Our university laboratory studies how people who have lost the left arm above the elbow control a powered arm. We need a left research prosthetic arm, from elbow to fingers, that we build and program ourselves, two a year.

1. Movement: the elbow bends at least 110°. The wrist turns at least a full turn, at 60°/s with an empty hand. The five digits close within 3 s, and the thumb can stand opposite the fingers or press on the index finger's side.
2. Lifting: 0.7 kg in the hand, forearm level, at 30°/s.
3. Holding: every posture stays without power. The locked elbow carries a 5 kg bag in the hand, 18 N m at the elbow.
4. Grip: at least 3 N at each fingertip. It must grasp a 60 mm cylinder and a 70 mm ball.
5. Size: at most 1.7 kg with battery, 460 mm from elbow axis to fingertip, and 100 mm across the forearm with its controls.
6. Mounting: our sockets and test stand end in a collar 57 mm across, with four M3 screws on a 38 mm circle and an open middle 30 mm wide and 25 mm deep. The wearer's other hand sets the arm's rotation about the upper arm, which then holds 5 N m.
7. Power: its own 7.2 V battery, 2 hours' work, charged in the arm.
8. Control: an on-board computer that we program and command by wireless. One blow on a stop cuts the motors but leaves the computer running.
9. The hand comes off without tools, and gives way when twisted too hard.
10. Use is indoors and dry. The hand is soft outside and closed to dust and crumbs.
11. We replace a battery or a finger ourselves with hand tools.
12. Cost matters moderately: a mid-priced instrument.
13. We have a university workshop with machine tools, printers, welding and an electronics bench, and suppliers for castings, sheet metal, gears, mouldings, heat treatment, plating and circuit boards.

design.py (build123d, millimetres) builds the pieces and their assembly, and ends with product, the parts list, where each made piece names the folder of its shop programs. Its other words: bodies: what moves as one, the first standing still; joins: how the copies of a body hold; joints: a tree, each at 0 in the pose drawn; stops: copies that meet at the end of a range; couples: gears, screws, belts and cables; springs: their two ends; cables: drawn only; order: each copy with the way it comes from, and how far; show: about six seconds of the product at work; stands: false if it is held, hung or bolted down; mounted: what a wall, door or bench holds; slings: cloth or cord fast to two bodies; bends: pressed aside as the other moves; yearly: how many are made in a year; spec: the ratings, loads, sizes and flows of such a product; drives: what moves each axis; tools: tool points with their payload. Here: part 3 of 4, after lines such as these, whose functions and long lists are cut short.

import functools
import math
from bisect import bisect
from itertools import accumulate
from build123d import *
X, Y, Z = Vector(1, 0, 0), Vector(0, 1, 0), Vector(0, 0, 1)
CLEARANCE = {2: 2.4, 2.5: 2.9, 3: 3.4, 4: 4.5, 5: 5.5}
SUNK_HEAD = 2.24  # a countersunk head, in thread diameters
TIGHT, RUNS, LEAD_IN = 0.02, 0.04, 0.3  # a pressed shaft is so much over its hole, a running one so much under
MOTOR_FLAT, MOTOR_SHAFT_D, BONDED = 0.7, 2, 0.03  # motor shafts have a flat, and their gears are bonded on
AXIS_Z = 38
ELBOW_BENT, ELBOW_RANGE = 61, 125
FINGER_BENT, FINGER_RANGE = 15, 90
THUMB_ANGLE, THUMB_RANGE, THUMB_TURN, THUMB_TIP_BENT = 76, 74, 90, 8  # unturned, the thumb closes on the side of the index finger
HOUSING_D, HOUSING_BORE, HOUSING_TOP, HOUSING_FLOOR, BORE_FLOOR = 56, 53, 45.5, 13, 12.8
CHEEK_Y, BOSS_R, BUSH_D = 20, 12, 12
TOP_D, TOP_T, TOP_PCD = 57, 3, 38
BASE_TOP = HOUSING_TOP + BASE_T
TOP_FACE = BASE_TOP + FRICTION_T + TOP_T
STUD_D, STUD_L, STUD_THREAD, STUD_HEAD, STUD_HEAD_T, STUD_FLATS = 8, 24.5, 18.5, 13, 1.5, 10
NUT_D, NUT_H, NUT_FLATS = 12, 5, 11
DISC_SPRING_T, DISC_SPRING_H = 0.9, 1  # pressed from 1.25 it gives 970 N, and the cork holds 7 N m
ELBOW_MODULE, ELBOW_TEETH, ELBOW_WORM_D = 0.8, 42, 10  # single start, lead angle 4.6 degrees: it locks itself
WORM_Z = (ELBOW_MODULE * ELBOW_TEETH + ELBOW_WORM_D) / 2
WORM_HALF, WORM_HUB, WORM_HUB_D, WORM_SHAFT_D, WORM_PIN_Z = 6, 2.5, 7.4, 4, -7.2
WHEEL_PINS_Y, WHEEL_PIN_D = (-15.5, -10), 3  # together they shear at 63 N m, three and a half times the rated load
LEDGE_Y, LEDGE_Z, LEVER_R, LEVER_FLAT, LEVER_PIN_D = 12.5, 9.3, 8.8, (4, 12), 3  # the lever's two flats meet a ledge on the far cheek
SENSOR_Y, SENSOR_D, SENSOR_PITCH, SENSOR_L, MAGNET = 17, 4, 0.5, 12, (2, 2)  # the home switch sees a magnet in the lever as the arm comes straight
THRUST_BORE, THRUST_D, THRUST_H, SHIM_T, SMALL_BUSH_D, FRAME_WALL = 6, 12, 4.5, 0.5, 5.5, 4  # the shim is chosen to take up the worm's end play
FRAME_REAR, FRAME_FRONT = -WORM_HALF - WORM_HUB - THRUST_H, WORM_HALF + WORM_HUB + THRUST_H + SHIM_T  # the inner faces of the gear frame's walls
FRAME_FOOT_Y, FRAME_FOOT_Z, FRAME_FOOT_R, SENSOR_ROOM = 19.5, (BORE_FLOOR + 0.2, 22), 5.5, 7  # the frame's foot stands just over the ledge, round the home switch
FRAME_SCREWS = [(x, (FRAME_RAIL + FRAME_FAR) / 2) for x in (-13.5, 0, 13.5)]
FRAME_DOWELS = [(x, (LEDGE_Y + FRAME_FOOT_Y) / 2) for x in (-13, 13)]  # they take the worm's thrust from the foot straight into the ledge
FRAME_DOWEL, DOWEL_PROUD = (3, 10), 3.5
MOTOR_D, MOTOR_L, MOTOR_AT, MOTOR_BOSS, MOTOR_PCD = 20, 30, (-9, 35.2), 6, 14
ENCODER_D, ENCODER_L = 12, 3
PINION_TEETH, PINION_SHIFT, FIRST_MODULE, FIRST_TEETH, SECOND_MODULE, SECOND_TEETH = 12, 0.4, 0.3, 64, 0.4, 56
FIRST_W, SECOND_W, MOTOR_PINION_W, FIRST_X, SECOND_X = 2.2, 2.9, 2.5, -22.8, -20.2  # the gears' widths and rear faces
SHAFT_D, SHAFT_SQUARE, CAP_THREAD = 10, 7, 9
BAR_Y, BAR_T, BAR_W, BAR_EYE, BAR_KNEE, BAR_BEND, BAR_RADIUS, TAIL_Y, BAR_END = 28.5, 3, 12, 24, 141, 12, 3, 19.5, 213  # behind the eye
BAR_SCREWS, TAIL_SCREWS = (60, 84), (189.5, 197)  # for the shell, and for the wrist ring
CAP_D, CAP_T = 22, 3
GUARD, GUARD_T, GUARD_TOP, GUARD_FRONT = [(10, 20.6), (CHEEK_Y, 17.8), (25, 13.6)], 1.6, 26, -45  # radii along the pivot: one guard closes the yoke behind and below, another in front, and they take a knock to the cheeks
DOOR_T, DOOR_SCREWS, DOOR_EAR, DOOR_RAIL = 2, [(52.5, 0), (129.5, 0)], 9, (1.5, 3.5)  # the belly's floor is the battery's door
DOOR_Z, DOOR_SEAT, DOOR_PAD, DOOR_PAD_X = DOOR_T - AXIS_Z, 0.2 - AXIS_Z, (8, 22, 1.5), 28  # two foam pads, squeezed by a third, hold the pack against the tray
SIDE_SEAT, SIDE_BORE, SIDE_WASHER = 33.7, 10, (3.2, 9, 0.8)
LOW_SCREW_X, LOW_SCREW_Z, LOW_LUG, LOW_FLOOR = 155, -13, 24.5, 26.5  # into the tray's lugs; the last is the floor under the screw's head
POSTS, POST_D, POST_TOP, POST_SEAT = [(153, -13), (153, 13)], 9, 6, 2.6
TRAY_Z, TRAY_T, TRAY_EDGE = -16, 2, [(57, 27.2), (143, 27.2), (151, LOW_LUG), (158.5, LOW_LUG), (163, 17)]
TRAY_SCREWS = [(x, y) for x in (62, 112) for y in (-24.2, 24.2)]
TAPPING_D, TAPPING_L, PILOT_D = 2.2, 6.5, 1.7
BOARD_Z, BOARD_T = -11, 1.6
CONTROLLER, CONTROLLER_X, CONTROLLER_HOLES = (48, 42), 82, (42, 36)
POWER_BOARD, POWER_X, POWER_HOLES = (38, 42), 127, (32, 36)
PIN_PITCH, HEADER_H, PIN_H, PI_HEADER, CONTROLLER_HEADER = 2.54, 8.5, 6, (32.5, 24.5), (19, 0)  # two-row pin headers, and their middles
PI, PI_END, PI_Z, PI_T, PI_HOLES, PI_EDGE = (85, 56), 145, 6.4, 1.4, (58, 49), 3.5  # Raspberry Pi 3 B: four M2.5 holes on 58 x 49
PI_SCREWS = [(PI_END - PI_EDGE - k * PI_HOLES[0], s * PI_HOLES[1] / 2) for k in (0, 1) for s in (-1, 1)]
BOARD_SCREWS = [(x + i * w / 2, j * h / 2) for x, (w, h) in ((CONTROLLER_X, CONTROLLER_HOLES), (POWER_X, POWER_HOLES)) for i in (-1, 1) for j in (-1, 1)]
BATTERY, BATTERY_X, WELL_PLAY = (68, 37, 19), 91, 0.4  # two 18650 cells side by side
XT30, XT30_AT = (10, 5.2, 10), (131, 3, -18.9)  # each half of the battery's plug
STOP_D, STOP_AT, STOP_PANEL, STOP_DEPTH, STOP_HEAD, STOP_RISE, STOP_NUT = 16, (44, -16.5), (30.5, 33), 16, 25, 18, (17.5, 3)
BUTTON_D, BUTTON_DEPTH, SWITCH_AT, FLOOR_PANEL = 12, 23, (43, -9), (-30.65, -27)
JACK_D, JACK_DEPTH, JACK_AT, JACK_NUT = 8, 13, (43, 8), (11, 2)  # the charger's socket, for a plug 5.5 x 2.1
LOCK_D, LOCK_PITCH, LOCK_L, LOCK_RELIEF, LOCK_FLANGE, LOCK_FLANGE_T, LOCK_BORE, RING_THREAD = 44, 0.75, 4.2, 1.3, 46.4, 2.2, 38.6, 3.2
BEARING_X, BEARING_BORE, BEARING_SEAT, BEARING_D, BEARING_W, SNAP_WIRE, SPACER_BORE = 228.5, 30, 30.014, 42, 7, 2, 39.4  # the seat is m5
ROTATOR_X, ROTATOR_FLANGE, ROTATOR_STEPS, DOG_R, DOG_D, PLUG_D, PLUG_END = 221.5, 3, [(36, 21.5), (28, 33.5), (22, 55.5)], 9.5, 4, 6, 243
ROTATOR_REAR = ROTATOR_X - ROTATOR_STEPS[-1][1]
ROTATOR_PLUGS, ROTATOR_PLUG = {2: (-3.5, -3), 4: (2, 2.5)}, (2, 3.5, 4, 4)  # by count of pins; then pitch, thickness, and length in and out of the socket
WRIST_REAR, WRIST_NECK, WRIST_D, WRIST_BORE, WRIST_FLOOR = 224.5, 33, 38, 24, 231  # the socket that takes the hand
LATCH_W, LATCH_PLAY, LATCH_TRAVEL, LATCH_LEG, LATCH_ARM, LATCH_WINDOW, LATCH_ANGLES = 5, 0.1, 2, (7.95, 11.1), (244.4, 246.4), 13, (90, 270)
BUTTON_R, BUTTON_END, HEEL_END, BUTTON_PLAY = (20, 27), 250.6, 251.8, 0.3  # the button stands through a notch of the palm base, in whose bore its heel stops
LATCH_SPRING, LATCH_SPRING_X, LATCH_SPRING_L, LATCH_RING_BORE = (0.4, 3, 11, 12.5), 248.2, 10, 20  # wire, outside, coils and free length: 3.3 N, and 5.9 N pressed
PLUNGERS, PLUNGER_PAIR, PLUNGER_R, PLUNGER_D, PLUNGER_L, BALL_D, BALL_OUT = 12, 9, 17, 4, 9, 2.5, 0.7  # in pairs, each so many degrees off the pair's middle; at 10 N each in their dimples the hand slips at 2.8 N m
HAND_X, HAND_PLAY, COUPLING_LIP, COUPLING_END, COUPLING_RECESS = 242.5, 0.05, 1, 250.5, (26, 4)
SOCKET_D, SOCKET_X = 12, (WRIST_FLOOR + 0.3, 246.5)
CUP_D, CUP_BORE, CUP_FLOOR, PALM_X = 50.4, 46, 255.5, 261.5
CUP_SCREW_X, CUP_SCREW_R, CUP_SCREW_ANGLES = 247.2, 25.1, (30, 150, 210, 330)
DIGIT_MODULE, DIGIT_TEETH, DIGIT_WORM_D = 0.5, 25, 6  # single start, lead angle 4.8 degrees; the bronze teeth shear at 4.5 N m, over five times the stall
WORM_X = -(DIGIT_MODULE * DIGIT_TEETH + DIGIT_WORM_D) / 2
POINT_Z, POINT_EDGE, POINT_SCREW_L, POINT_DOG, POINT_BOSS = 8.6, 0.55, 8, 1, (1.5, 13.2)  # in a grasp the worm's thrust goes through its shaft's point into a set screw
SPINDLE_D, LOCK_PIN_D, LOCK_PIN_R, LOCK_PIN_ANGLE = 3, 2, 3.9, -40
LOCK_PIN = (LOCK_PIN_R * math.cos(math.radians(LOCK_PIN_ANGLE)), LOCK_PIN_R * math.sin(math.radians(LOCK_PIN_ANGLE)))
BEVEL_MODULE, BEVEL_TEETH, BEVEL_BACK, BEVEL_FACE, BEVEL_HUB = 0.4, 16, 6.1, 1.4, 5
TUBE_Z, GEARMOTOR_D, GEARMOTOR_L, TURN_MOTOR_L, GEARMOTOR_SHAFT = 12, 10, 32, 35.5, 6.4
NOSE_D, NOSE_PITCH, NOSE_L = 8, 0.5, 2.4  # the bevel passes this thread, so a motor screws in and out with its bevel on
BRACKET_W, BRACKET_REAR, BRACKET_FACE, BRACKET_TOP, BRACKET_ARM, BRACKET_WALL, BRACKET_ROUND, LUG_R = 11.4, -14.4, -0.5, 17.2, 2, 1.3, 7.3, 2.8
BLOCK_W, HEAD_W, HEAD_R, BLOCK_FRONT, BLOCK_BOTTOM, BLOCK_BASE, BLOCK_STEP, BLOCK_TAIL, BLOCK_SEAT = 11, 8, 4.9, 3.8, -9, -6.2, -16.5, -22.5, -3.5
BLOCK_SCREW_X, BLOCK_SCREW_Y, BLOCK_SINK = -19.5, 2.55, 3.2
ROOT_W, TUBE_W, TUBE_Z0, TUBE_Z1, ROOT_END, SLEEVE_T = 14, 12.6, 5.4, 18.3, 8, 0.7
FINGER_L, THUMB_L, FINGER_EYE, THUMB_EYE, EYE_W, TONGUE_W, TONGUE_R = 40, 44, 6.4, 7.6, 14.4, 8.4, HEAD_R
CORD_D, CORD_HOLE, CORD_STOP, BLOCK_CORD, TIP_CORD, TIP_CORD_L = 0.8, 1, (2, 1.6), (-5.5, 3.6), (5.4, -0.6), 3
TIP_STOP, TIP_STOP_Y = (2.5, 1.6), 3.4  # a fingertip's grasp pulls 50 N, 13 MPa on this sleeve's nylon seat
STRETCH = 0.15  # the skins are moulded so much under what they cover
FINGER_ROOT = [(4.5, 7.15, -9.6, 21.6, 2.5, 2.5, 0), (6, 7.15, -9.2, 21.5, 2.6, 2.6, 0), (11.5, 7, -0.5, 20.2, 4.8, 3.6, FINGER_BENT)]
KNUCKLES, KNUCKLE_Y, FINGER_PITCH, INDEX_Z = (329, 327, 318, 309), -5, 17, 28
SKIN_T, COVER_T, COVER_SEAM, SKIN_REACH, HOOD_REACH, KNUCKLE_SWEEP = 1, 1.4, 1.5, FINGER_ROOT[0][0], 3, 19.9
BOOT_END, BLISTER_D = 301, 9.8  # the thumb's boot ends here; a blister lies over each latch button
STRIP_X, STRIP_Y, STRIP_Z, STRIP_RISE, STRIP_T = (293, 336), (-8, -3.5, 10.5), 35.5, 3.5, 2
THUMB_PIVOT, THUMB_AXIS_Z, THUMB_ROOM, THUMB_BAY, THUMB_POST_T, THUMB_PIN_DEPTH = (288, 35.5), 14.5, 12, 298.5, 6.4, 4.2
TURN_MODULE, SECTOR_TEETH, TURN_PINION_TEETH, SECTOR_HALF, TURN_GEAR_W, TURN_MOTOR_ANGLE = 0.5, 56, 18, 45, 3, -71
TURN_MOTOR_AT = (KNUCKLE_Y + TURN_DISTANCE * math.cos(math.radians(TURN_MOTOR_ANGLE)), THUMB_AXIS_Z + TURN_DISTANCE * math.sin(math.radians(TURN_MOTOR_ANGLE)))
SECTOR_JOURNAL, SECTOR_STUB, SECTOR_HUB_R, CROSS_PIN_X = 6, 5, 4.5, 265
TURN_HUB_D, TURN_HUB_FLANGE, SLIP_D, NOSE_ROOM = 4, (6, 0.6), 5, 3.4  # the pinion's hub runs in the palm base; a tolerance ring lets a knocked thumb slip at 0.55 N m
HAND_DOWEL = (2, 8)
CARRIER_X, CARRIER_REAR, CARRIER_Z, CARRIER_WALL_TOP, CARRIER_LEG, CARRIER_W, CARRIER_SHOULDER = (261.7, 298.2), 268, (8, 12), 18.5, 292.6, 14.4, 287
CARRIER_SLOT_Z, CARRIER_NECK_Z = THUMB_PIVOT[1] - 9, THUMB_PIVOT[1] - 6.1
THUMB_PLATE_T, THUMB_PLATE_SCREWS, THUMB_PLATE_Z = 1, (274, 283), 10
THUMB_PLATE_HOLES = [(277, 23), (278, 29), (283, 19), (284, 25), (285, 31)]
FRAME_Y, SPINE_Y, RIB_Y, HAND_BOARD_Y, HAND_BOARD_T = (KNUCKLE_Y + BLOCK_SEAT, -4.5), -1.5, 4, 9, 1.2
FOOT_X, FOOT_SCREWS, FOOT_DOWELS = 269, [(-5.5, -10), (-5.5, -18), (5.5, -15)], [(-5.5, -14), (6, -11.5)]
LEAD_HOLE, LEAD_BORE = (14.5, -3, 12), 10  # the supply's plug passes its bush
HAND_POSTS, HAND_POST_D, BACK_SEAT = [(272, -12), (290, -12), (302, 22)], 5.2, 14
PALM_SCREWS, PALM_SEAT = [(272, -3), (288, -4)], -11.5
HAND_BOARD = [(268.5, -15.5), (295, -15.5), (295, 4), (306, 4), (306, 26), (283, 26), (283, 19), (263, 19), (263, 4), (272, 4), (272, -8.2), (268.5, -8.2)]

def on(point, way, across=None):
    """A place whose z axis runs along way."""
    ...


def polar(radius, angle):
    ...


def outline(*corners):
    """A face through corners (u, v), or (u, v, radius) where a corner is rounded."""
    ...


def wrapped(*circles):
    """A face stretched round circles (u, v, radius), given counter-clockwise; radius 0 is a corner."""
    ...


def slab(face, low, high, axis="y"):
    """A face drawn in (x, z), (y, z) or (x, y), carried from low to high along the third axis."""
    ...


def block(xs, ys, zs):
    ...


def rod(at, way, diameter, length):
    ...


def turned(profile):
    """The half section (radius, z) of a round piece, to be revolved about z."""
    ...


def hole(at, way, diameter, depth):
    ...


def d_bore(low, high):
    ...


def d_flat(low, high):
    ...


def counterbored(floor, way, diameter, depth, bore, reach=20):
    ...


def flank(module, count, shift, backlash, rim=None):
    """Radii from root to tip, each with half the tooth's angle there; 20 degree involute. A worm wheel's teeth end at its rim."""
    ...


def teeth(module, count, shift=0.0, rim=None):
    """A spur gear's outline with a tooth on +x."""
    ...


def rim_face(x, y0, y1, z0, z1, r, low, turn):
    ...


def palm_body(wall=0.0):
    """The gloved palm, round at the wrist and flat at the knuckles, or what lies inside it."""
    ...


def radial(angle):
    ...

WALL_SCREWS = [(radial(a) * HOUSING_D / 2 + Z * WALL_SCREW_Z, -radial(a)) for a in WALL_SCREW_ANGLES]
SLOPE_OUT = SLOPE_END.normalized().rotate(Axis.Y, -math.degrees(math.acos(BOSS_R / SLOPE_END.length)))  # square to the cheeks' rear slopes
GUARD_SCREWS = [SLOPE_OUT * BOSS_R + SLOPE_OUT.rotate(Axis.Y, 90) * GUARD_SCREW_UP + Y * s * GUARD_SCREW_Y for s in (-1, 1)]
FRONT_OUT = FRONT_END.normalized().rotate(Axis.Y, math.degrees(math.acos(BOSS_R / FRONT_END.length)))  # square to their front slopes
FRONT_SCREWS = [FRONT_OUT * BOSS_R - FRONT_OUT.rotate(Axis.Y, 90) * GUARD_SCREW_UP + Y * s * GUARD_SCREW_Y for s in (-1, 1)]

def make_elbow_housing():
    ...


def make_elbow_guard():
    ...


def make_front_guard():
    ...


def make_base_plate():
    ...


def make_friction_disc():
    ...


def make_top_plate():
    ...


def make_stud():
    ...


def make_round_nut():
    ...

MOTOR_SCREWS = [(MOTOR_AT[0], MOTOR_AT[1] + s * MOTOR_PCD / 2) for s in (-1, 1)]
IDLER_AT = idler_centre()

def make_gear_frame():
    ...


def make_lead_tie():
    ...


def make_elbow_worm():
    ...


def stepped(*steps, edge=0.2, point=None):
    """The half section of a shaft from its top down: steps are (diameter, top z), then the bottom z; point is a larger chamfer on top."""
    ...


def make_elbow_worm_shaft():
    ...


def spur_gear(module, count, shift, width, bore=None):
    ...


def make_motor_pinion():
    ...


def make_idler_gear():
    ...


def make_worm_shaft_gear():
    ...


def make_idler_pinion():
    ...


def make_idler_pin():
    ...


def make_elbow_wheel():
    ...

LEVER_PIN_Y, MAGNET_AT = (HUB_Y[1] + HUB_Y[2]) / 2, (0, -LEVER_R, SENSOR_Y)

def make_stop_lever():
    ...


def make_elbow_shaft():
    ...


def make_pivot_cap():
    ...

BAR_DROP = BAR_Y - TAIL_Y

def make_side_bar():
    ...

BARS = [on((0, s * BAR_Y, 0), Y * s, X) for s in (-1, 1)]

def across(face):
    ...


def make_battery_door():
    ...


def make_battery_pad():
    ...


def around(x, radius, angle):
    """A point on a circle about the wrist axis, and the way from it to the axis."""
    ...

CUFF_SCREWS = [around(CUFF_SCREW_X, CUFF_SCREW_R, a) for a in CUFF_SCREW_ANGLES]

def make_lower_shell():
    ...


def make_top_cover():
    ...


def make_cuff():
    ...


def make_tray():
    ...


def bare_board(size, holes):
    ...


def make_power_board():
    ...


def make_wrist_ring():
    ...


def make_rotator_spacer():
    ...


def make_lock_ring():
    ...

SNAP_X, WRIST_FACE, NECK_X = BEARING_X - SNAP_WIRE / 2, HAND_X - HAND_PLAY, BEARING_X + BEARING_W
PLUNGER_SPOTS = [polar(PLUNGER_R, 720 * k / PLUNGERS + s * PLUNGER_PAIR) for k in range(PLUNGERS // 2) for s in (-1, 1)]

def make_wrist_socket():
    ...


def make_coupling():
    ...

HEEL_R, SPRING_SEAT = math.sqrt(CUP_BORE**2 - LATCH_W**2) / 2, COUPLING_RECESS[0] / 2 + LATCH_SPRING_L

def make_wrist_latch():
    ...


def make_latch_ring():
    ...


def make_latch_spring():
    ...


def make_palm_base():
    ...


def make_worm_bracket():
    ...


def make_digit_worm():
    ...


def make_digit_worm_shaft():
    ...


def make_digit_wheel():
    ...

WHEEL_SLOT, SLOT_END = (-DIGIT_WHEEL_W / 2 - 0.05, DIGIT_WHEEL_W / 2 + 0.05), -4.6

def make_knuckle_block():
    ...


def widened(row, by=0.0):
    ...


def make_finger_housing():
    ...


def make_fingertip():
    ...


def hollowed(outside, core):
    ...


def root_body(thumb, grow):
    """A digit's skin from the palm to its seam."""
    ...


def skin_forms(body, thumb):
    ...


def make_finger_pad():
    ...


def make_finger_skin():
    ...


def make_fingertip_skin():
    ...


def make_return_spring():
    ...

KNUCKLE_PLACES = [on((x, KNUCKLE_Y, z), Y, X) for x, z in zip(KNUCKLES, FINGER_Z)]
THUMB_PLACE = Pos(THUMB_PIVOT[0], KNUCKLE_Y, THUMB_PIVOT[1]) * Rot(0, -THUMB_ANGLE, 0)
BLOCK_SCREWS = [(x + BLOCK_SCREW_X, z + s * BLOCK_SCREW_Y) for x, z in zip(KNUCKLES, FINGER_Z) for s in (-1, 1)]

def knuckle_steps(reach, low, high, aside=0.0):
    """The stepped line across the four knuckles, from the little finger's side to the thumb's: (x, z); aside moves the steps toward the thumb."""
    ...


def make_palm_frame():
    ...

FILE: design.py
def make_thumb_carrier():
    (x0, x1), (z0, z1) = CARRIER_X, CARRIER_Z
    pin = (THUMB_PLACE * Pos(LOCK_PIN[0], 0, LOCK_PIN[1])).position
    with BuildPart() as carrier:  # y = 0 is the thumb's middle plane
        add(slab(outline((x0, z0), (CARRIER_SHOULDER, z0), (CARRIER_SHOULDER, z1), (CARRIER_REAR, z1), (CARRIER_REAR, CARRIER_WALL_TOP), (x0, CARRIER_WALL_TOP)), -CARRIER_W / 2, CARRIER_W / 2))
        add(slab(outline((CARRIER_SHOULDER, z0), (x1, z0, 2), (x1, CARRIER_NECK_Z), (CARRIER_LEG, CARRIER_NECK_Z), (CARRIER_LEG, z1), (CARRIER_SHOULDER, z1)), -HEAD_W / 2, HEAD_W / 2))
        add(slab(wrapped((CARRIER_LEG, CARRIER_NECK_Z, 0), (x1, CARRIER_NECK_Z, 0), (x1, THUMB_PIVOT[1] - 1, 0), (pin.X, pin.Z, 2), (*THUMB_PIVOT, HEAD_R)), -HEAD_W / 2, HEAD_W / 2))
        add(block((280, 300), WHEEL_SLOT, (CARRIER_SLOT_Z, 50)), mode=Mode.SUBTRACT)
        for x, z, d in ((*THUMB_PIVOT, SPINDLE_D + RUNS), (pin.X, pin.Z, LOCK_PIN_D), (CROSS_PIN_X, THUMB_AXIS_Z, 2), *[(x, THUMB_PLATE_Z, 2) for x in THUMB_PLATE_SCREWS]):
            hole((x, -10, z), Y, d, 20)
        hole((x0, 0, THUMB_AXIS_Z), X, SECTOR_STUB, CARRIER_REAR - x0)
        hole((x1, 0, THUMB_AXIS_Z), -X, 3 + RUNS, x1 - CARRIER_LEG)
    return carrier.part


def thumb_plate_outline():
    left, right = THUMB_PLATE_SCREWS
    return wrapped((left, THUMB_PLATE_Z + 0.5, 2.8), (right, THUMB_PLATE_Z + 0.5, 2.8), (286.5, 20, 5), (287, 31, 4.5), (277, 29, 5))


def make_thumb_plate():
    with BuildPart() as plate:  # drawn flat: its y is the hand's z
        extrude(thumb_plate_outline(), THUMB_PLATE_T, Z)
        with Locations(*THUMB_PLATE_HOLES):
            Cylinder(1.5, 5, mode=Mode.SUBTRACT)
        with Locations(*[(x, THUMB_PLATE_Z) for x in THUMB_PLATE_SCREWS]):
            Cylinder(CLEARANCE[2] / 2, 5, mode=Mode.SUBTRACT)
    return plate.part


SECTOR_X = CUP_FLOOR - 0.1 - TURN_GEAR_W
SECTOR_STEPS = [(SECTOR_STUB - 0.02, CARRIER_REAR - 0.3 - SECTOR_X), (SECTOR_JOURNAL - RUNS, CARRIER_X[0] - SECTOR_X)]
SECTOR_ANGLE = TURN_MOTOR_ANGLE - THUMB_TURN / 2  # the sector's middle, from the hand's y toward its z


def sector_outline():
    reach = TURN_MODULE * SECTOR_TEETH
    return wrapped((*polar(reach, -SECTOR_HALF), 0), (2 * reach, 0, 0), (*polar(reach, SECTOR_HALF), 0), (0, 0, SECTOR_HUB_R))


def make_thumb_sector():
    with BuildPart() as sector:
        extrude(teeth(TURN_MODULE, SECTOR_TEETH), TURN_GEAR_W, Z)
        extrude(sector_outline(), TURN_GEAR_W, Z, mode=Mode.INTERSECT)
        for d, top in SECTOR_STEPS:
            add(rod((0, 0, 0), Z, d, top))
        hole(radial(-SECTOR_ANGLE) * -5 + Z * (CROSS_PIN_X - SECTOR_X), radial(-SECTOR_ANGLE), 2, 10)
    return sector.part


def make_thumb_pinion():
    return spur_gear(TURN_MODULE, TURN_PINION_TEETH, 0, TURN_GEAR_W, SLIP_D)


TURN_HUB_L = PALM_X - NOSE_L - 0.2 - SECTOR_X
TURN_HUB_PROFILE = stepped((TURN_HUB_D - RUNS, TURN_HUB_L), (TURN_HUB_FLANGE[0], 0), -TURN_HUB_FLANGE[1])


def make_pinion_hub():
    with BuildPart() as hub:
        revolve(turned(TURN_HUB_PROFILE), Axis.Z)
        d_bore(-TURN_HUB_FLANGE[1], TURN_HUB_L)
    return hub.part


def make_hand_board():
    with BuildPart() as board:  # its y is the hand's -z
        extrude(outline(*[(x, -z, 1.5) for x, z in HAND_BOARD]), HAND_BOARD_T, Z)
        with Locations(*[(x, -z) for x, z in HAND_POSTS]):
            Cylinder(1.1, 5, mode=Mode.SUBTRACT)
    return board.part


def thumb_bay(end):
    """The room in which the thumb swings from the palm's plane to stand opposite the fingers."""
    side = KNUCKLE_Y + THUMB_ROOM - 1.5
    return slab(outline((-40, THUMB_AXIS_Z - THUMB_ROOM + 1), (side, THUMB_AXIS_Z - THUMB_ROOM + 1, 8), (side, 50), (-40, 50)), PALM_X + 0.05, end, "x")


def behind_knuckles(reach, aside=0.0):
    return across(outline((200, -50), *knuckle_steps(reach, -50, 50, aside), (200, 50)))


def cover_bosses(spots, y, way):
    return [rod((x, y, z), way, 6.6, 25) for x, z in spots]


def make_back_cover():
    with BuildPart() as cover:
        add(palm_body(SKIN_T))
        add(palm_body(SKIN_T + COVER_T).cut(*cover_bosses(HAND_POSTS, HAND_BOARD_Y + HAND_BOARD_T, Y)), mode=Mode.SUBTRACT)
        add(block((PALM_X + 0.2, 350), (COVER_SEAM, 40), (-50, 50)), mode=Mode.INTERSECT)
        add(behind_knuckles(HOOD_REACH, aside=SKIN_T), mode=Mode.INTERSECT)
        add(thumb_bay(THUMB_BAY + 0.5), mode=Mode.SUBTRACT)
        for k, place in enumerate(KNUCKLE_PLACES):
            add(place * slab(wrapped((0, 0, KNUCKLE_SWEEP), (40, 0, KNUCKLE_SWEEP)), -20 if k == 0 else -8, 20 if k == 3 else 8), mode=Mode.SUBTRACT)
        for x, z in HAND_POSTS:
            counterbored((x, BACK_SEAT, z), -Y, CLEARANCE[2], 5, 4.4)
    return cover.part


def make_palm_cover():
    with BuildPart() as cover:
        add(palm_body(SKIN_T))
        add(palm_body(SKIN_T + COVER_T).cut(*cover_bosses(PALM_SCREWS, FRAME_Y[0], -Y)), mode=Mode.SUBTRACT)
        add(block((PALM_X + 0.2, 350), (-40, COVER_SEAM), (-50, 50)), mode=Mode.INTERSECT)
        add(behind_knuckles(BLOCK_TAIL - 0.4), mode=Mode.INTERSECT)
        add(block((PALM_X, 350), (-40, 40), (THUMB_AXIS_Z - THUMB_ROOM, 50)), mode=Mode.SUBTRACT)
        add(slab(outline((270, -21.8), (277, -21.8), (284.9, -28.4), (300, -28.4), (300, 0), (270, 0)), FRAME_Y[0] - 0.2, FRAME_Y[1] + 0.2).cut(block((0, 400), (-40, 40), (-15, 50))), mode=Mode.SUBTRACT)
        for x, z in PALM_SCREWS:
            counterbored((x, PALM_SEAT, z), Y, CLEARANCE[2], 4, 4.4)
    return cover.part


STRIP_PLACE = Pos(STRIP_X[0], 0, STRIP_Z) * Rot(0, -STRIP_RISE, 0)


def strip_outline(grow=0.0):
    length, step, side = STRIP_X[1] - STRIP_X[0] + grow, BOOT_END + 1.4 - STRIP_X[0] - grow, KNUCKLE_Y + THUMB_ROOM - 0.5 - grow
    nearest, near, far = STRIP_Y[0] - grow, STRIP_Y[1] - grow, STRIP_Y[2] + grow
    return outline((-grow, side, 1.5 + grow), (step, side, 1.5 - grow), (step, nearest, 2 + grow), (15, nearest, 3 + grow), (19, near, 3 - grow), (length, near, 3 + grow), (length, far, 3 + grow), (-grow, far, 1.5 + grow))


def blister(diameter, reach):
    """The skin's bulge over the two latch buttons, or its hollow."""
    bulge = rod(((LATCH_ARM[0] + BUTTON_END) / 2, 0, -reach), Z, diameter, 2 * reach)
    return bulge.fillet(0.8, bulge.edges().filter_by(GeomType.CIRCLE))


def palm_skin_forms():
    with BuildPart(mode=Mode.PRIVATE) as outside:
        add(palm_body())
        add(behind_knuckles(SKIN_REACH, -0.4), mode=Mode.INTERSECT)
        add(STRIP_PLACE * slab(strip_outline(0.8), -4, STRIP_T + 0.6, "z"))  # a lip holds the grip strip
        add([STRIP_PLACE * slab(strip_outline(), 0, STRIP_T, "z"), STRIP_PLACE * slab(strip_outline(-0.6), 0, 2 * STRIP_T, "z")], mode=Mode.SUBTRACT)
        add(block((KNUCKLES[0] + SKIN_REACH, 350), (-50, 50), (0, INDEX_Z + FINGER_PITCH / 2)), mode=Mode.SUBTRACT)
        add(rod((PALM_X - 2.5, 0, 0), X, CUP_D + 4.4, 2))  # the rib round the wrist
        add(blister(BLISTER_D, BUTTON_R[1] + SKIN_T))
        add(thumb_bay(BOOT_END), mode=Mode.SUBTRACT)
    with BuildPart(mode=Mode.PRIVATE) as core:
        add(palm_body(SKIN_T + STRETCH))
        add(behind_knuckles(SKIN_REACH - SKIN_T, 0.4), mode=Mode.INTERSECT)
        add(blister(BLISTER_D - 1.6, BUTTON_R[1] + 0.1))
        for place in KNUCKLE_PLACES:  # each finger's skin is bonded round one of these openings
            add(place * Solid.extrude(rim_face(*widened(FINGER_ROOT[0])), -X * 2 * SKIN_T))
    return outside.part, core.part


def make_palm_skin():
    return hollowed(*palm_skin_forms())


def boot_forms():
    """The palm's skin over the thumb's bay, with the thumb's root rising out of it."""
    outside, core = (THUMB_PLACE * form for form in skin_forms(root_body, True))
    return (palm_body() & thumb_bay(BOOT_END)).fuse(outside), palm_body(SKIN_T + STRETCH).fuse(core)


def make_thumb_boot():
    return hollowed(*boot_forms())


def make_grip_strip():
    with BuildPart() as strip:
        extrude(strip_outline(), STRIP_T, Z)
    return strip.part


# ======== Bought units, modelled by their outsides
def make_elbow_motor():
    with BuildPart() as motor:  # its face is on z = 0
        add(rod((0, 0, 0), -Z, MOTOR_D, MOTOR_L))
        chamfer(motor.edges().filter_by(GeomType.CIRCLE), 0.5)
        add(rod((0, 0, 0), Z, MOTOR_BOSS, 1.5))
        add(rod((0, 0, -MOTOR_L), -Z, ENCODER_D, ENCODER_L))
        hole((0, 0, -4), Z, 2.1, 6)
        for s in (-1, 1):
            hole((s * MOTOR_PCD / 2, 0, 0), -Z, 2, 3.5)
    return motor.part


def motor_shaft(length, shoulder):
    with BuildPart() as shaft:  # its gear is pushed on up to the flat's end
        revolve(turned(stepped((MOTOR_SHAFT_D - BONDED, length), -3.95)), Axis.Z)
        d_flat(shoulder, length)
    return shaft.part


def gearmotor(length):
    with BuildPart() as motor:  # its face is on z = 0; the nose is threaded M8 x 0.5
        add(rod((0, 0, 0), -Z, GEARMOTOR_D, length))
        chamfer(motor.edges().filter_by(GeomType.CIRCLE), 0.3)
        add(rod((0, 0, 0), Z, NOSE_D, NOSE_L))
        hole((0, 0, -4), Z, 2.1, 7)
    return motor.part


def make_mitre_gear():
    """Its cone's apex is the origin, its back lies at z = -BEVEL_BACK."""
    cone, count = BEVEL_MODULE * BEVEL_TEETH / math.sqrt(2), BEVEL_TEETH * math.sqrt(2)
    rows = [(math.pi / 4 + math.atan(r / cone - 1), a * math.sqrt(2)) for r, a in flank(BEVEL_MODULE, count, 0, 0.07)[-3:]]
    rows.insert(0, (math.pi / 4 - math.atan(1.25 * BEVEL_MODULE / cone), rows[0][1]))
    ring = [(math.tan(d), 2 * math.pi * k / BEVEL_TEETH + s * a) for k in range(BEVEL_TEETH) for s in (-1, 1) for d, a in rows[::-s]]
    at = lambda along, out: ((along + out) / math.sqrt(2), (out - along) / math.sqrt(2))
    toe, heel = at(cone - BEVEL_FACE, -0.45), at(cone, -0.7)
    with BuildPart() as gear:
        add(Solid.make_loft([Wire.make_polygon([(h * r * math.cos(a), h * r * math.sin(a), -h) for r, a in ring]) for h in (1.5, 4.5)], ruled=True))
        revolve(turned([(0, toe[1]), toe, at(cone - BEVEL_FACE, 0.6), at(cone, 0.6), heel, (0, heel[1])]), Axis.Z, mode=Mode.INTERSECT)
        add(rod((0, 0, -BEVEL_BACK), Z, BEVEL_HUB, BEVEL_BACK + heel[1] + 0.01))
        d_bore(-BEVEL_BACK, 0)
    return gear.part


def ring(bore, outer, height, low=0.0):
    with BuildPart() as piece:
        revolve(turned([(bore / 2, low), (outer / 2, low), (outer / 2, low + height), (bore / 2, low + height)]), Axis.Z)
    return piece.part


def make_pivot_bush():
    with BuildPart() as bush:  # the flange lies on z = 0
        revolve(turned([(SHAFT_D / 2, 1), (9, 1), (9, 0), (BUSH_D / 2, 0), (BUSH_D / 2, -5.4), (BUSH_D / 2 - 0.2, -6), (SHAFT_D / 2, -6)]), Axis.Z)
    return bush.part


def make_shim():
    with BuildPart() as shim:
        with BuildSketch():
            Circle(THRUST_D / 2)
            Circle(THRUST_BORE / 2 + 0.03, mode=Mode.SUBTRACT)
        extrude(amount=SHIM_T)
    return shim.part


def make_disc_spring():
    with BuildPart() as disc:
        revolve(turned([(8, 0), (8, DISC_SPRING_T), (4.1, DISC_SPRING_H), (4.1, DISC_SPRING_H - DISC_SPRING_T)]), Axis.Z)
    return disc.part


def set_screw(length, dog=0):
    tip = [(1, dog + 0.24 - length), (0.5, dog - length), (0.5, -length)] if dog else [(1, 0.24 - length), (0.76, -length)]
    with BuildPart() as grub:  # M2
        revolve(turned([(0, 0), (1, 0), *tip, (0, -length)]), Axis.Z)
        with BuildSketch():
            RegularPolygon(0.45, 6, major_radius=False)
        extrude(amount=-0.8, mode=Mode.SUBTRACT)
    return grub.part

def make_ball_plunger():
    with BuildPart() as plunger:  # its nose is on z = 0
        revolve(turned(stepped((PLUNGER_D, PLUNGER_L), 0, edge=0.3)), Axis.Z)
        with Locations((0, 0, BALL_D / 2 - BALL_OUT)):
            Sphere(BALL_D / 2)
        add(block((-PLUNGER_D, PLUNGER_D), (-0.3, 0.3), (PLUNGER_L - 0.7, PLUNGER_L)), mode=Mode.SUBTRACT)
    return plunger.part


def make_snap_ring():
    with BuildPart() as wire:
        Torus(BEARING_BORE / 2, SNAP_WIRE / 2, major_angle=345)
    return wire.part


def rotator_plug(pins, less=0.0):
    """A plug at the rotator's rear, which is z = 0; one cut corner keys it."""
    pitch, thick, sunk, proud = ROTATOR_PLUG
    u, v = (pins + 1) * pitch / 2 - less, thick / 2 - less
    with BuildPart() as plug:
        extrude(Plane.XY.offset(-proud) * outline((-u, -v), (u, -v), (u, v - 1), (u - 1, v), (-u, v)), proud + sunk, Z)
    return plug.part


def make_rotator_case():
    sockets = [rotator_plug(pins, TIGHT).moved(Pos(*at, ROTATOR_REAR)) for pins, at in ROTATOR_PLUGS.items()]
    with BuildPart() as case:  # z runs along the forearm
        add(rod((0, 0, ROTATOR_X), -Z, BEARING_D - 0.05, ROTATOR_FLANGE))
        for d, length in ROTATOR_STEPS:
            add(rod((0, 0, ROTATOR_X), -Z, d, length))
        add(rod((0, 0, ROTATOR_X), Z, PLUG_D, PLUG_END - ROTATOR_X))  # coaxial plug with four contact bands
        for k in range(4):
            add(ring(PLUG_D - 0.6, PLUG_D + 1, 0.6, PLUG_END - 3 * (k + 1)), mode=Mode.SUBTRACT)
        add(sockets, mode=Mode.SUBTRACT)
    return case.part


def make_rotator_output():
    with BuildPart() as output:
        add(ring(PLUG_D + 0.1, 26, WRIST_REAR - ROTATOR_X - 0.2, ROTATOR_X + 0.05))
        for s in (-1, 1):
            add(rod((s * DOG_R, 0, WRIST_REAR - 1), Z, DOG_D, 5.5))
    return output.part


def make_coaxial_socket():
    with BuildPart() as socket:
        add(rod((0, 0, SOCKET_X[0]), Z, SOCKET_D - 0.1, SOCKET_X[1] - SOCKET_X[0]))
        add(rod((0, 0, SOCKET_X[1]), Z, SOCKET_D + 3, 1))
        hole((0, 0, PLUG_END + 0.5), -Z, PLUG_D + 0.1, 30)
    return socket.part


def make_lead_bush():
    bore, outer, end = LEAD_BORE / 2, LEAD_HOLE[2] / 2, CUP_FLOOR - PALM_X - 0.5
    with BuildPart() as bush:  # the flange lies on z = 0
        revolve(turned([(bore, 0.8), (outer + 1, 0.8), (outer + 1, 0), (outer - 0.05, 0), (outer - 0.05, end), (bore, end)]), Axis.Z)
    return bush.part


def pin_header(count, less=0.0):
    length, width = count * PIN_PITCH / 2 - less, PIN_PITCH - less
    return block((-length, length), (-width, width), (0, HEADER_H))


def ribbon_socket(count):
    with BuildPart() as socket:  # the board's face is z = 0; the leads leave at the side
        with Locations((0, 0, HEADER_H - PIN_H)):
            Box((count + 2) * PIN_PITCH, 6.1, 9, align=(Align.CENTER, Align.CENTER, Align.MIN))
        add(pin_header(count, TIGHT), mode=Mode.SUBTRACT)
    return socket.part


def make_computer_board():
    with BuildPart() as board:  # x from the card end, the header on the +y side
        with BuildSketch():
            with Locations((PI[0] / 2, 0)):
                RectangleRounded(*PI, 3)
            with Locations(*[(PI_END - x, y) for x, y in PI_SCREWS]):
                Circle(2.75 / 2, mode=Mode.SUBTRACT)
        extrude(amount=PI_T)
        add([block((20, 34), (-4, 10), (0, PI_T + 1.2)), block((52, 61), (2, 11), (0, PI_T + 1)), pin_header(20).moved(Pos(*PI_HEADER, PI_T))])  # processor, hub, header
    return board.part


def make_computer_sockets():
    with BuildPart() as sockets:
        with BuildSketch(Plane.XY.offset(PI_T)):  # network, two USB stacks, HDMI, supply, sound, joined by their shields' strap
            with Locations((76.5, -17.75)):
                Rectangle(21, 16)
        extrude(amount=13.5)
        for y in (1, 19):
            add(block((70, 87), (y - 6.6, y + 6.6), (PI_T, PI_T + 15.6)))
            add([block((78, 87), (y - 6, y + 6), (PI_T + z, PI_T + z + 5.2)) for z in (1.2, 9.4)], mode=Mode.SUBTRACT)
        add(block((74, 87), (-23.6, -11.9), (PI_T + 2, PI_T + 11)), mode=Mode.SUBTRACT)
        add([block((70, 72), (-20, 20), (PI_T, PI_T + 0.5)), block((24.5, 39.5), (-29.5, -18), (PI_T, PI_T + 6.2)), block((6.8, 14.4), (-29, -23.5), (PI_T, PI_T + 2.8)), block((50, 57), (-29, -15.5), (PI_T, PI_T + 6)),
             block((10, 70), (-20.5, -19.5), (PI_T, PI_T + 0.3)), block((10, 11), (-24, -19.5), (PI_T, PI_T + 0.3))])
    return sockets.part


def make_controller():
    with BuildPart() as controller:
        add(bare_board(CONTROLLER, CONTROLLER_HOLES))
        add([block((-23.5, -16), (-14.5, 14.5), (0, BOARD_T + 10)), pin_header(10).moved(Pos(*CONTROLLER_HEADER, BOARD_T) * Rot(0, 0, 90)), block((0, 10), (-5, 5), (0, BOARD_T + 1.5))])  # terminals, header, processor
        for y in (-5, 5):
            add(rod((-9, y, 0), Z, 8, BOARD_T + 11))
    return controller.part


def make_battery():
    with BuildPart() as pack:
        Box(*BATTERY, align=(Align.CENTER, Align.CENTER, Align.MIN))
        fillet(pack.edges().filter_by(Axis.X), BATTERY[2] / 2 - 0.2)
    return pack.part


def make_push_button():
    with BuildPart() as button:  # the panel's face is z = 0
        revolve(turned([(0, 1.8), (4.5, 1.8), (4.5, 1.5), (6.2, 1.5), (7, 0.7), (7, 0), (BUTTON_D / 2, 0), (BUTTON_D / 2, -12), (5, -12), (5, -18), (0, -18)]), Axis.Z)
        add([block((x - 0.25, x + 0.25), (-1.1, 1.1), (-BUTTON_DEPTH, -18)) for x in (-2.5, 2.5)])  # solder tabs
    return button.part


def make_stop_button():
    head, collar = STOP_HEAD / 2, STOP_D / 2 + 2
    with BuildPart() as button:  # the panel's face is z = 0
        revolve(turned([(0, STOP_RISE), (head, STOP_RISE, 3), (head, STOP_RISE - 8), (collar - 2, STOP_RISE - 8), (collar - 2, 5), (collar, 5), (collar, 0), (STOP_D / 2, 0), (STOP_D / 2, 3 - STOP_DEPTH), (0, 3 - STOP_DEPTH)]), Axis.Z)
        add([block((x - 0.25, x + 0.25), (-1.1, 1.1), (-STOP_DEPTH, 3 - STOP_DEPTH)) for x in (-2.5, 2.5)])  # solder tabs
    return button.part


def make_charge_socket():
    with BuildPart() as socket:  # the panel's face is z = 0
        revolve(turned([(0, 2), (5, 2), (5, 0), (JACK_D / 2, 0), (JACK_D / 2, -8), (3.25, -8), (3.25, -JACK_DEPTH), (0, -JACK_DEPTH)]), Axis.Z)
        add(ring(2, 5.7, 9, -7), mode=Mode.SUBTRACT)
    return socket.part


def xt30(plug):
    """One half of the battery's plug; the halves meet on x = 0, and the plug's nose goes into the socket."""
    length, width, height = XT30
    wall = 0.8 - TIGHT * plug
    nose = block((0, 5), (wall - width / 2, width / 2 - wall), (wall - height / 2, height / 2 - wall))
    with BuildPart() as half:
        add(block((0, -length if plug else length), (-width / 2, width / 2), (-height / 2, height / 2)))
        chamfer(half.edges().filter_by(Axis.X).group_by(Axis.Z)[0], 0.7)
        add(nose, mode=Mode.ADD if plug else Mode.SUBTRACT)
    return half.part


def panel_nut(thread, flats, height):
    with BuildPart() as nut:
        with BuildSketch():
            RegularPolygon(flats / 2, 6, major_radius=False)
            Circle(thread / 2, mode=Mode.SUBTRACT)
        extrude(amount=height)
    return nut.part


HEADS = {"ISO4762": {2: (3.8, 2), 2.5: (4.5, 2.5), 3: (5.5, 3)}, "ISO7380": {2.5: (4.7, 1.4), 3: (5.7, 1.65)}, "ISO7045": {2: (4, 1.6)}, "TAPPING": {2.2: (4.2, 1.8)}}


def screw(standard, size, length):
    r, lead = size / 2, 0.12 * size
    shank = [(r, lead - length), (r - lead, -length), (0, -length)]
    with BuildPart() as piece:
        if standard == "ISO10642":
            top, head = 0, SUNK_HEAD * r
            revolve(turned([(0, 0), (head, 0), (r, r - head), *shank]), Axis.Z)
        else:
            head, top = HEADS[standard][size][0] / 2, HEADS[standard][size][1]
            crown = [(head, top, 0.1 * top)] if standard == "ISO4762" else [(0.55 * head, top, top), (head, 0.35 * top, 0.3 * top)]
            revolve(turned([(0, top), *crown, (head, 0), (r, 0), *shank]), Axis.Z)
        with BuildSketch(Plane.XY.offset(top)):
            if standard in ("ISO7045", "TAPPING"):
                Rectangle(size, size / 4)
                Rectangle(size / 4, size)
            else:
                RegularPolygon(size * (0.4 if standard == "ISO4762" else 0.3), 6, major_radius=False)
        extrude(amount=-0.4 * size, mode=Mode.SUBTRACT)
    return piece.part


def dowel(diameter, length):
    with BuildPart() as pin:
        revolve(turned(stepped((diameter, length), 0, edge=diameter / 10)), Axis.Z)
    return pin.part


def spring_pin(diameter, length):
    with BuildPart() as pin:
        add(dowel(diameter, length))
        hole((0, 0, 0), Z, 0.6 * diameter, length)
        add(block((0, diameter), (-0.05 * diameter, 0.05 * diameter), (0, length)), mode=Mode.SUBTRACT)
    return pin.part


# ======== Places
ARM = Pos(0, 0, AXIS_Z)
ELBOW = ARM * Rot(0, ELBOW_BENT - 90, 0)
WRIST = ARM * on((0, 0, 0), X, Y)
LATCHES = [WRIST * Rot(0, 0, a) for a in LATCH_ANGLES]
PIVOT = ARM * on((0, 0, 0), Y, Z)
ELBOW_WORM = ELBOW * on((0, 0, WORM_Z), X, -Z) * Rot(0, 0, ELBOW_TEETH * (ELBOW_BENT - 90))
ELBOW_MOTOR = ELBOW * on((FRAME_REAR, *MOTOR_AT), -X, Z)
THRUSTS = [ELBOW * on((x, 0, WORM_Z), X * s) for x, s in ((FRAME_REAR, 1), (FRAME_FRONT - SHIM_T, -1))]
BASES = [ARM * place for place in (*KNUCKLE_PLACES, THUMB_PLACE)]
BENT = [FINGER_BENT] * 4 + [0]
LINKS = [base * Rot(0, bent, 0) for base, bent in zip(BASES, BENT)]
MIDDLES = [link * Pos(length, 0, TUBE_Z) for link, length in zip(LINKS, [FINGER_L] * 4 + [THUMB_L])]
TIPS = [middle * Rot(0, bent, 0) for middle, bent in zip(MIDDLES, BENT[:4] + [THUMB_TIP_BENT])]
GEARMOTORS = [link * on((BRACKET_FACE, 0, TUBE_Z), -X, Z) for link in LINKS]
CARRIER = ARM * Pos(0, KNUCKLE_Y, 0)
TURN_MOTOR = ARM * on((PALM_X, *TURN_MOTOR_AT), -X, Z)
SECTOR = ARM * on((SECTOR_X, KNUCKLE_Y, THUMB_AXIS_Z), X, Y) * Rot(0, 0, SECTOR_ANGLE)
COMPUTER = ARM * Pos(PI_END, 0, PI_Z) * Rot(0, 0, 180)
BATTERY_PLUG = ARM * on(XT30_AT, X, -Y)
THUMB_PLATES = [CARRIER * on((0, y, 0), -Y, X) for y in (-CARRIER_W / 2, CARRIER_W / 2 + THUMB_PLATE_T)]


def meshing(x, centre, mate, count=None):
    """A gear on an axis along x that turns a tooth toward its mate, or a gap if its count of teeth is given."""
    toward = math.degrees(math.atan2(mate[1] - centre[1], mate[0] - centre[0]))
    return on((x, *centre), X, Y) * Rot(0, 0, toward + (180 / count if count else 0))


MOTOR_PINION = ELBOW * meshing(FRAME_REAR - 10, MOTOR_AT, IDLER_AT, PINION_TEETH)
THUMB_PINION = ARM * meshing(SECTOR_X, TURN_MOTOR_AT, (KNUCKLE_Y, THUMB_AXIS_Z), TURN_PINION_TEETH)
CORD_SIDES = (-1, -1, 1, 1)  # a finger's rope lies on one side of its wheel, its motor's lead on the other
DIGIT_ROTORS = [place * Rot(0, 0, 180 + 180 / BEVEL_TEETH) for place in GEARMOTORS]


def sideways(length, x=0.0, z=0.0):
    """A pin across a digit, centred on its middle plane."""
    return on((x, -length / 2, z), Y)


if __name__ == "__main__":
    pivot_bush, small_bush, pivot_cap, side_bar, plunger, thumb_plate = make_pivot_bush(), ring(WORM_SHAFT_D, SMALL_BUSH_D, FRAME_WALL), make_pivot_cap(), make_side_bar(), make_ball_plunger(), make_thumb_plate()
    thrust_seat, thrust_race = ring(THRUST_BORE + 0.2, THRUST_D, 1.2), ring(THRUST_BORE, THRUST_D - 0.2, THRUST_H - 1.2, 1.2)
    bracket, worm, worm_shaft, wheel, mitre, knuckle = make_worm_bracket(), make_digit_worm(), make_digit_worm_shaft(), make_digit_wheel(), make_mitre_gear(), make_knuckle_block()
    digit_motor, digit_shaft, housing, fingertip, spring = gearmotor(GEARMOTOR_L), motor_shaft(GEARMOTOR_SHAFT, BRACKET_FACE - WORM_X - BEVEL_BACK), make_finger_housing(), make_fingertip(), make_return_spring()
    pad, finger_skin, tip_skin, cord_stop, point_screw = make_finger_pad(), make_finger_skin(), make_fingertip_skin(), ring(CORD_D, *CORD_STOP), set_screw(POINT_SCREW_L, POINT_DOG)
    side_washer, insert, door_insert, battery_pad = ring(*SIDE_WASHER), ring(3, 4, 4, -4), ring(2, 3, 4, -4), make_battery_pad()
    latch, latch_spring, tip_cord_stop = make_wrist_latch(), make_latch_spring(), ring(CORD_D, *TIP_STOP)
    screw, dowel, spring_pin = map(functools.cache, (screw, dowel, spring_pin))
    tapping = screw("TAPPING", TAPPING_D, TAPPING_L)
    assembly = Compound(children=[
        ELBOW * Pos(0, 0, TOP_FACE - TOP_T) * make_top_plate(),  # Top plate-1
        ELBOW * Pos(0, 0, BASE_TOP) * make_friction_disc(),  # Friction disc-1
        ELBOW * make_base_plate(),  # Base plate-1
        ELBOW * Pos(0, 0, HOUSING_TOP) * make_stud(),  # Stud-1
        ELBOW * Pos(0, 0, TOP_FACE) * make_disc_spring(),  # Disc spring-1
        ELBOW * Pos(0, 0, TOP_FACE + DISC_SPRING_H) * make_round_nut(),  # Round nut-1
        ELBOW * on((STUD_D / 2 + 2, 0, TOP_FACE + DISC_SPRING_H + NUT_H / 2), X) * set_screw(2),  # Nut set screw-1
        ELBOW * make_elbow_housing(),  # Elbow housing-1
        *[ELBOW * on(at, -way) * screw("ISO7380", 2.5, 6) for at, way in WALL_SCREWS],  # Housing screw
        ELBOW * make_elbow_guard(),  # Elbow guard-1
        ELBOW * make_front_guard(),  # Front guard-1
        *[ELBOW * on(at + out * GUARD_T, out) * screw("ISO7045", 2, 5) for spots, out in ((GUARD_SCREWS, SLOPE_OUT), (FRONT_SCREWS, FRONT_OUT)) for at in spots],  # Guard screw
        *[ELBOW * on((0, s * CHEEK_Y, 0), Y * -s) * pivot_bush for s in (-1, 1)],  # Pivot bush
        ELBOW * Pos(0, SENSOR_Y, LEDGE_Z + 0.1) * dowel(SENSOR_D, SENSOR_L),  # Home switch-1
        ELBOW * make_gear_frame(),  # Gear frame-1
        ELBOW * make_lead_tie(),  # Lead tie-1
        *[ELBOW * on((x, y, FRAME_FOOT_Z[0] - DOWEL_PROUD), Z) * dowel(*FRAME_DOWEL) for x, y in FRAME_DOWELS],  # Frame dowel
        *[ELBOW * Pos(x, y, BASE_TOP) * screw("ISO10642", 3, 8) for x, y in FRAME_SCREWS],  # Frame screw
        *[ELBOW * on((x, 0, WORM_Z), X) * small_bush for x in (FRAME_REAR - FRAME_WALL, FRAME_FRONT)],  # Worm bush
        *[place * thrust_seat for place in THRUSTS],  # Thrust seat
        *[place * thrust_race for place in THRUSTS],  # Thrust race
        THRUSTS[1] * Pos(0, 0, -SHIM_T) * make_shim(),  # Worm shim-1
        ELBOW_WORM * make_elbow_worm(),  # Elbow worm-1
        ELBOW_WORM * make_elbow_worm_shaft(),  # Elbow worm shaft-1
        ELBOW_WORM * sideways(8, 0, WORM_PIN_Z) * spring_pin(1.5, 8),  # Worm pin-1
        ELBOW * meshing(SECOND_X, (0, WORM_Z), IDLER_AT) * make_worm_shaft_gear(),  # Worm shaft gear-1
        ELBOW * meshing(FIRST_X, IDLER_AT, (0, WORM_Z), PINION_TEETH) * make_idler_pinion(),  # Idler pinion-1
        ELBOW * meshing(FIRST_X, IDLER_AT, MOTOR_AT) * make_idler_gear(),  # Idler gear-1
        ELBOW * on((0, *IDLER_AT), X) * make_idler_pin(),  # Idler pin-1
        MOTOR_PINION * make_motor_pinion(),  # Motor pinion-1
        ELBOW_MOTOR * make_elbow_motor(),  # Elbow motor-1
        MOTOR_PINION * Pos(0, 0, 10) * Rot(180, 0, 0) * motor_shaft(10, 10 - MOTOR_PINION_W),  # Elbow motor shaft-1
        *[ELBOW * on((FRAME_REAR - FRAME_WALL, *at), -X) * screw("ISO10642", 2, 6) for at in MOTOR_SCREWS],  # Motor screw
        PIVOT * make_elbow_wheel(),  # Elbow wheel-1
        PIVOT * make_elbow_shaft(),  # Elbow shaft-1
        *[PIVOT * on((-8, 0, y), X) * spring_pin(WHEEL_PIN_D, 16) for y in WHEEL_PINS_Y],  # Wheel pin
        PIVOT * make_stop_lever(),  # Stop lever-1
        PIVOT * on((-8, 0, LEVER_PIN_Y), X) * spring_pin(LEVER_PIN_D, 16),  # Lever pin-1
        PIVOT * on(MAGNET_AT, Y) * dowel(*MAGNET),  # Home magnet-1
        *[ARM * place * side_bar for place in BARS],  # Side bar
        *[ARM * place * Pos(0, 0, BAR_T) * pivot_cap for place in BARS],  # Pivot cap
        *[ARM * place * Pos(0, 0, BAR_T + CAP_T) * screw("ISO10642", 4, 10) for place in BARS],  # Cap screw
        ARM * make_lower_shell(),  # Lower shell-1
        *[ARM * on((x, s * SIDE_SEAT, 0), Y * s) * side_washer for s in (-1, 1) for x in BAR_SCREWS],  # Side washer
        *[ARM * on((x, s * (SIDE_SEAT + SIDE_WASHER[2]), 0), Y * s) * screw("ISO7380", 3, 6) for s in (-1, 1) for x in BAR_SCREWS],  # Side screw
        ARM * on((STOP_AT[0], STOP_PANEL[1], STOP_AT[1]), Y, X) * make_stop_button(),  # Stop button-1
        ARM * on((STOP_AT[0], STOP_PANEL[0], STOP_AT[1]), -Y, X) * panel_nut(STOP_D, *STOP_NUT),  # Stop nut-1
        ARM * Pos(*SWITCH_AT, FLOOR_PANEL[0]) * Rot(180, 0, 0) * make_push_button(),  # Power switch-1
        ARM * Pos(*SWITCH_AT, FLOOR_PANEL[1]) * panel_nut(BUTTON_D, 14, 3),  # Switch nut-1
        ARM * Pos(*JACK_AT, FLOOR_PANEL[0]) * Rot(180, 0, 0) * make_charge_socket(),  # Charge socket-1
        ARM * Pos(*JACK_AT, FLOOR_PANEL[1]) * panel_nut(JACK_D, *JACK_NUT),  # Charge nut-1
        ARM * Pos(BATTERY_X, 0, TRAY_Z - BATTERY[2]) * make_battery(),  # Battery-1
        BATTERY_PLUG * xt30(plug=True),  # Battery plug-1
        BATTERY_PLUG * xt30(plug=False),  # Battery socket-1
        ARM * make_battery_door(),  # Battery door-1
        *[ARM * Pos(BATTERY_X + s * DOOR_PAD_X, 0, DOOR_Z) * battery_pad for s in (-1, 1)],  # Battery pad
        *[ARM * on((*at, DOOR_Z), -Z) * door_insert for at in DOOR_SCREWS],  # Door insert
        *[ARM * on((*at, DOOR_SEAT), -Z) * screw("ISO10642", 2, 6) for at in DOOR_SCREWS],  # Door screw
        ARM * make_tray(),  # Tray-1
        *[ARM * Pos(x, y, TRAY_Z + TRAY_T) * tapping for x, y in TRAY_SCREWS],  # Tray screw
        *[ARM * on((LOW_SCREW_X, s * LOW_FLOOR, LOW_SCREW_Z), Y * s) * tapping for s in (-1, 1)],  # Low screw
        ARM * Pos(CONTROLLER_X, 0, BOARD_Z) * make_controller(),  # Motor controller-1
        ARM * Pos(CONTROLLER_X, 0, BOARD_Z) * Pos(*CONTROLLER_HEADER, BOARD_T) * Rot(0, 0, 90) * ribbon_socket(10),  # Controller plug-1
        ARM * Pos(POWER_X, 0, BOARD_Z) * make_power_board(),  # Power board-1
        *[ARM * Pos(x, y, BOARD_Z + BOARD_T) * tapping for x, y in BOARD_SCREWS],  # Board screw
        COMPUTER * make_computer_board(),  # Computer-1
        COMPUTER * make_computer_sockets(),  # Computer sockets-1
        COMPUTER * Pos(*PI_HEADER, PI_T) * ribbon_socket(20),  # Computer plug-1
        *[ARM * Pos(x, y, PI_Z + PI_T) * tapping for x, y in PI_SCREWS],  # Computer screw
        ARM * make_top_cover(),  # Top cover-1
        *[ARM * on((x, y, POST_TOP), -Z) * insert for x, y in POSTS],  # Cover insert
        *[ARM * on((x, y, POST_SEAT), -Z) * screw("ISO4762", 3, 8) for x, y in POSTS],  # Cover screw
        ARM * make_cuff(),  # Cuff-1
        *[ARM * on(at, -inward) * tapping for at, inward in CUFF_SCREWS],  # Cuff screw
        WRIST * make_wrist_ring(),  # Wrist ring-1
        *[ARM * place * Pos(x, 0, BAR_T - BAR_DROP) * screw("ISO10642", 3, 8) for place in BARS for x in TAIL_SCREWS],  # Ring screw
        WRIST * make_rotator_case(),  # Rotator-1
        WRIST * make_rotator_output(),  # Rotator output-1
        WRIST * Pos(*ROTATOR_PLUGS[2], ROTATOR_REAR) * rotator_plug(2),  # Rotator plug-1
        WRIST * Pos(*ROTATOR_PLUGS[4], ROTATOR_REAR) * rotator_plug(4),  # Hand plug-1
        WRIST * make_rotator_spacer(),  # Rotator spacer-1
        WRIST * Pos(0, 0, BEARING_X + BEARING_W + LOCK_L) * Rot(180, 0, 0) * make_lock_ring(),  # Lock ring-1
        WRIST * ring(36.1, BEARING_D, BEARING_W, BEARING_X),  # Wrist bearing outer ring-1
        WRIST * ring(BEARING_BORE, 36, BEARING_W, BEARING_X),  # Wrist bearing inner ring-1
        WRIST * Pos(0, 0, SNAP_X) * make_snap_ring(),  # Snap ring-1
        WRIST * make_wrist_socket(),  # Wrist socket-1
        WRIST * make_coupling(),  # Coupling-1
        *[WRIST * Pos(*at, HAND_X) * plunger for at in PLUNGER_SPOTS],  # Ball plunger
        WRIST * make_coaxial_socket(),  # Coaxial socket-1
        *[place * latch for place in LATCHES],  # Wrist latch
        *[place * on((SPRING_SEAT, 0, LATCH_SPRING_X), -X) * latch_spring for place in LATCHES],  # Latch spring
        WRIST * make_latch_ring(),  # Latch ring-1
        WRIST * make_palm_base(),  # Palm base-1
        *[ARM * on(at, -way) * screw("ISO10642", 2.5, 6) for at, way in (around(CUP_SCREW_X, CUP_SCREW_R, a) for a in CUP_SCREW_ANGLES)],  # Base screw
        ARM * on((CUP_FLOOR, *LEAD_HOLE[:2]), -X) * make_lead_bush(),  # Lead bush-1
        ARM * make_palm_frame(),  # Palm frame-1
        *[ARM * on((CUP_FLOOR, y, z), -X) * screw("ISO4762", 2.5, 10) for y, z in FOOT_SCREWS],  # Foot screw
        *[ARM * on((PALM_X - HAND_DOWEL[1] / 2, *at), X) * dowel(*HAND_DOWEL) for at in FOOT_DOWELS],  # Foot dowel
        TURN_MOTOR * gearmotor(TURN_MOTOR_L),  # Thumb turn motor-1
        THUMB_PINION * Pos(0, 0, PALM_X - SECTOR_X) * Rot(180, 0, 0) * motor_shaft(PALM_X - SECTOR_X, PALM_X - SECTOR_X - TURN_HUB_L),  # Thumb turn shaft-1
        THUMB_PINION * make_pinion_hub(),  # Pinion hub-1
        THUMB_PINION * ring(TURN_HUB_D - RUNS - TIGHT, SLIP_D + TIGHT, TURN_GEAR_W),  # Tolerance ring-1
        THUMB_PINION * make_thumb_pinion(),  # Thumb pinion-1
        SECTOR * make_thumb_sector(),  # Thumb sector-1
        CARRIER * make_thumb_carrier(),  # Thumb carrier-1
        CARRIER * sideways(14, CROSS_PIN_X, THUMB_AXIS_Z) * spring_pin(2, 14),  # Sector pin-1
        CARRIER * on((THUMB_BAY + THUMB_PIN_DEPTH, 0, THUMB_AXIS_Z), -X) * dowel(3, 10),  # Thumb pivot pin-1
        *[place * thumb_plate for place in THUMB_PLATES],  # Thumb plate
        *[CARRIER * on((x, s * (CARRIER_W / 2 + THUMB_PLATE_T), THUMB_PLATE_Z), Y * s) * screw("ISO7045", 2, 5) for s in (-1, 1) for x in THUMB_PLATE_SCREWS],  # Plate screw
        ARM * make_thumb_boot(),  # Thumb boot-1
        *[base * knuckle for base in BASES[:4]],  # Knuckle block
        *[ARM * on((x, KNUCKLE_Y + BLOCK_BOTTOM + BLOCK_SINK, z), -Y) * screw("ISO4762", 2, 5) for x, z in BLOCK_SCREWS],  # Block screw
        *[base * on((0, 0, 0), Y, -X) * wheel for base in BASES],  # Digit wheel
        *[base * sideways(HEAD_W, *LOCK_PIN) * spring_pin(LOCK_PIN_D, HEAD_W) for base in BASES],  # Lock pin
        *[link * sideways(ROOT_W) * dowel(SPINDLE_D, ROOT_W) for link in LINKS],  # Spindle
        *[link * bracket for link in LINKS],  # Worm bracket
        *[link * Pos(WORM_X, 0, 0) * Rot(0, 0, DIGIT_TEETH * bent) * worm for link, bent in zip(LINKS, BENT)],  # Digit worm
        *[link * Pos(WORM_X, 0, 0) * worm_shaft for link in LINKS],  # Digit worm shaft
        *[link * Pos(WORM_X, 0, TUBE_Z) * mitre for link in LINKS],  # Worm bevel
        *[link * Pos(WORM_X, 0, POINT_Z + RUNS / 2 + POINT_SCREW_L) * point_screw for link in LINKS],  # Thrust screw
        *[place * Pos(0, 0, BRACKET_FACE - WORM_X) * mitre for place in DIGIT_ROTORS],  # Motor bevel
        *[place * digit_motor for place in GEARMOTORS],  # Digit motor
        *[place * digit_shaft for place in DIGIT_ROTORS],  # Digit motor shaft
        *[link * housing for link in LINKS[:4]],  # Finger housing
        *[base * finger_skin for base in BASES[:4]],  # Finger skin
        *[tip * fingertip for tip in TIPS[:4]],  # Fingertip
        *[tip * pad for tip in TIPS[:4]],  # Finger pad
        *[middle * tip_skin for middle in MIDDLES[:4]],  # Fingertip skin
        *[middle * sideways(14) * dowel(2, 14) for middle in MIDDLES[:4]],  # Middle pin
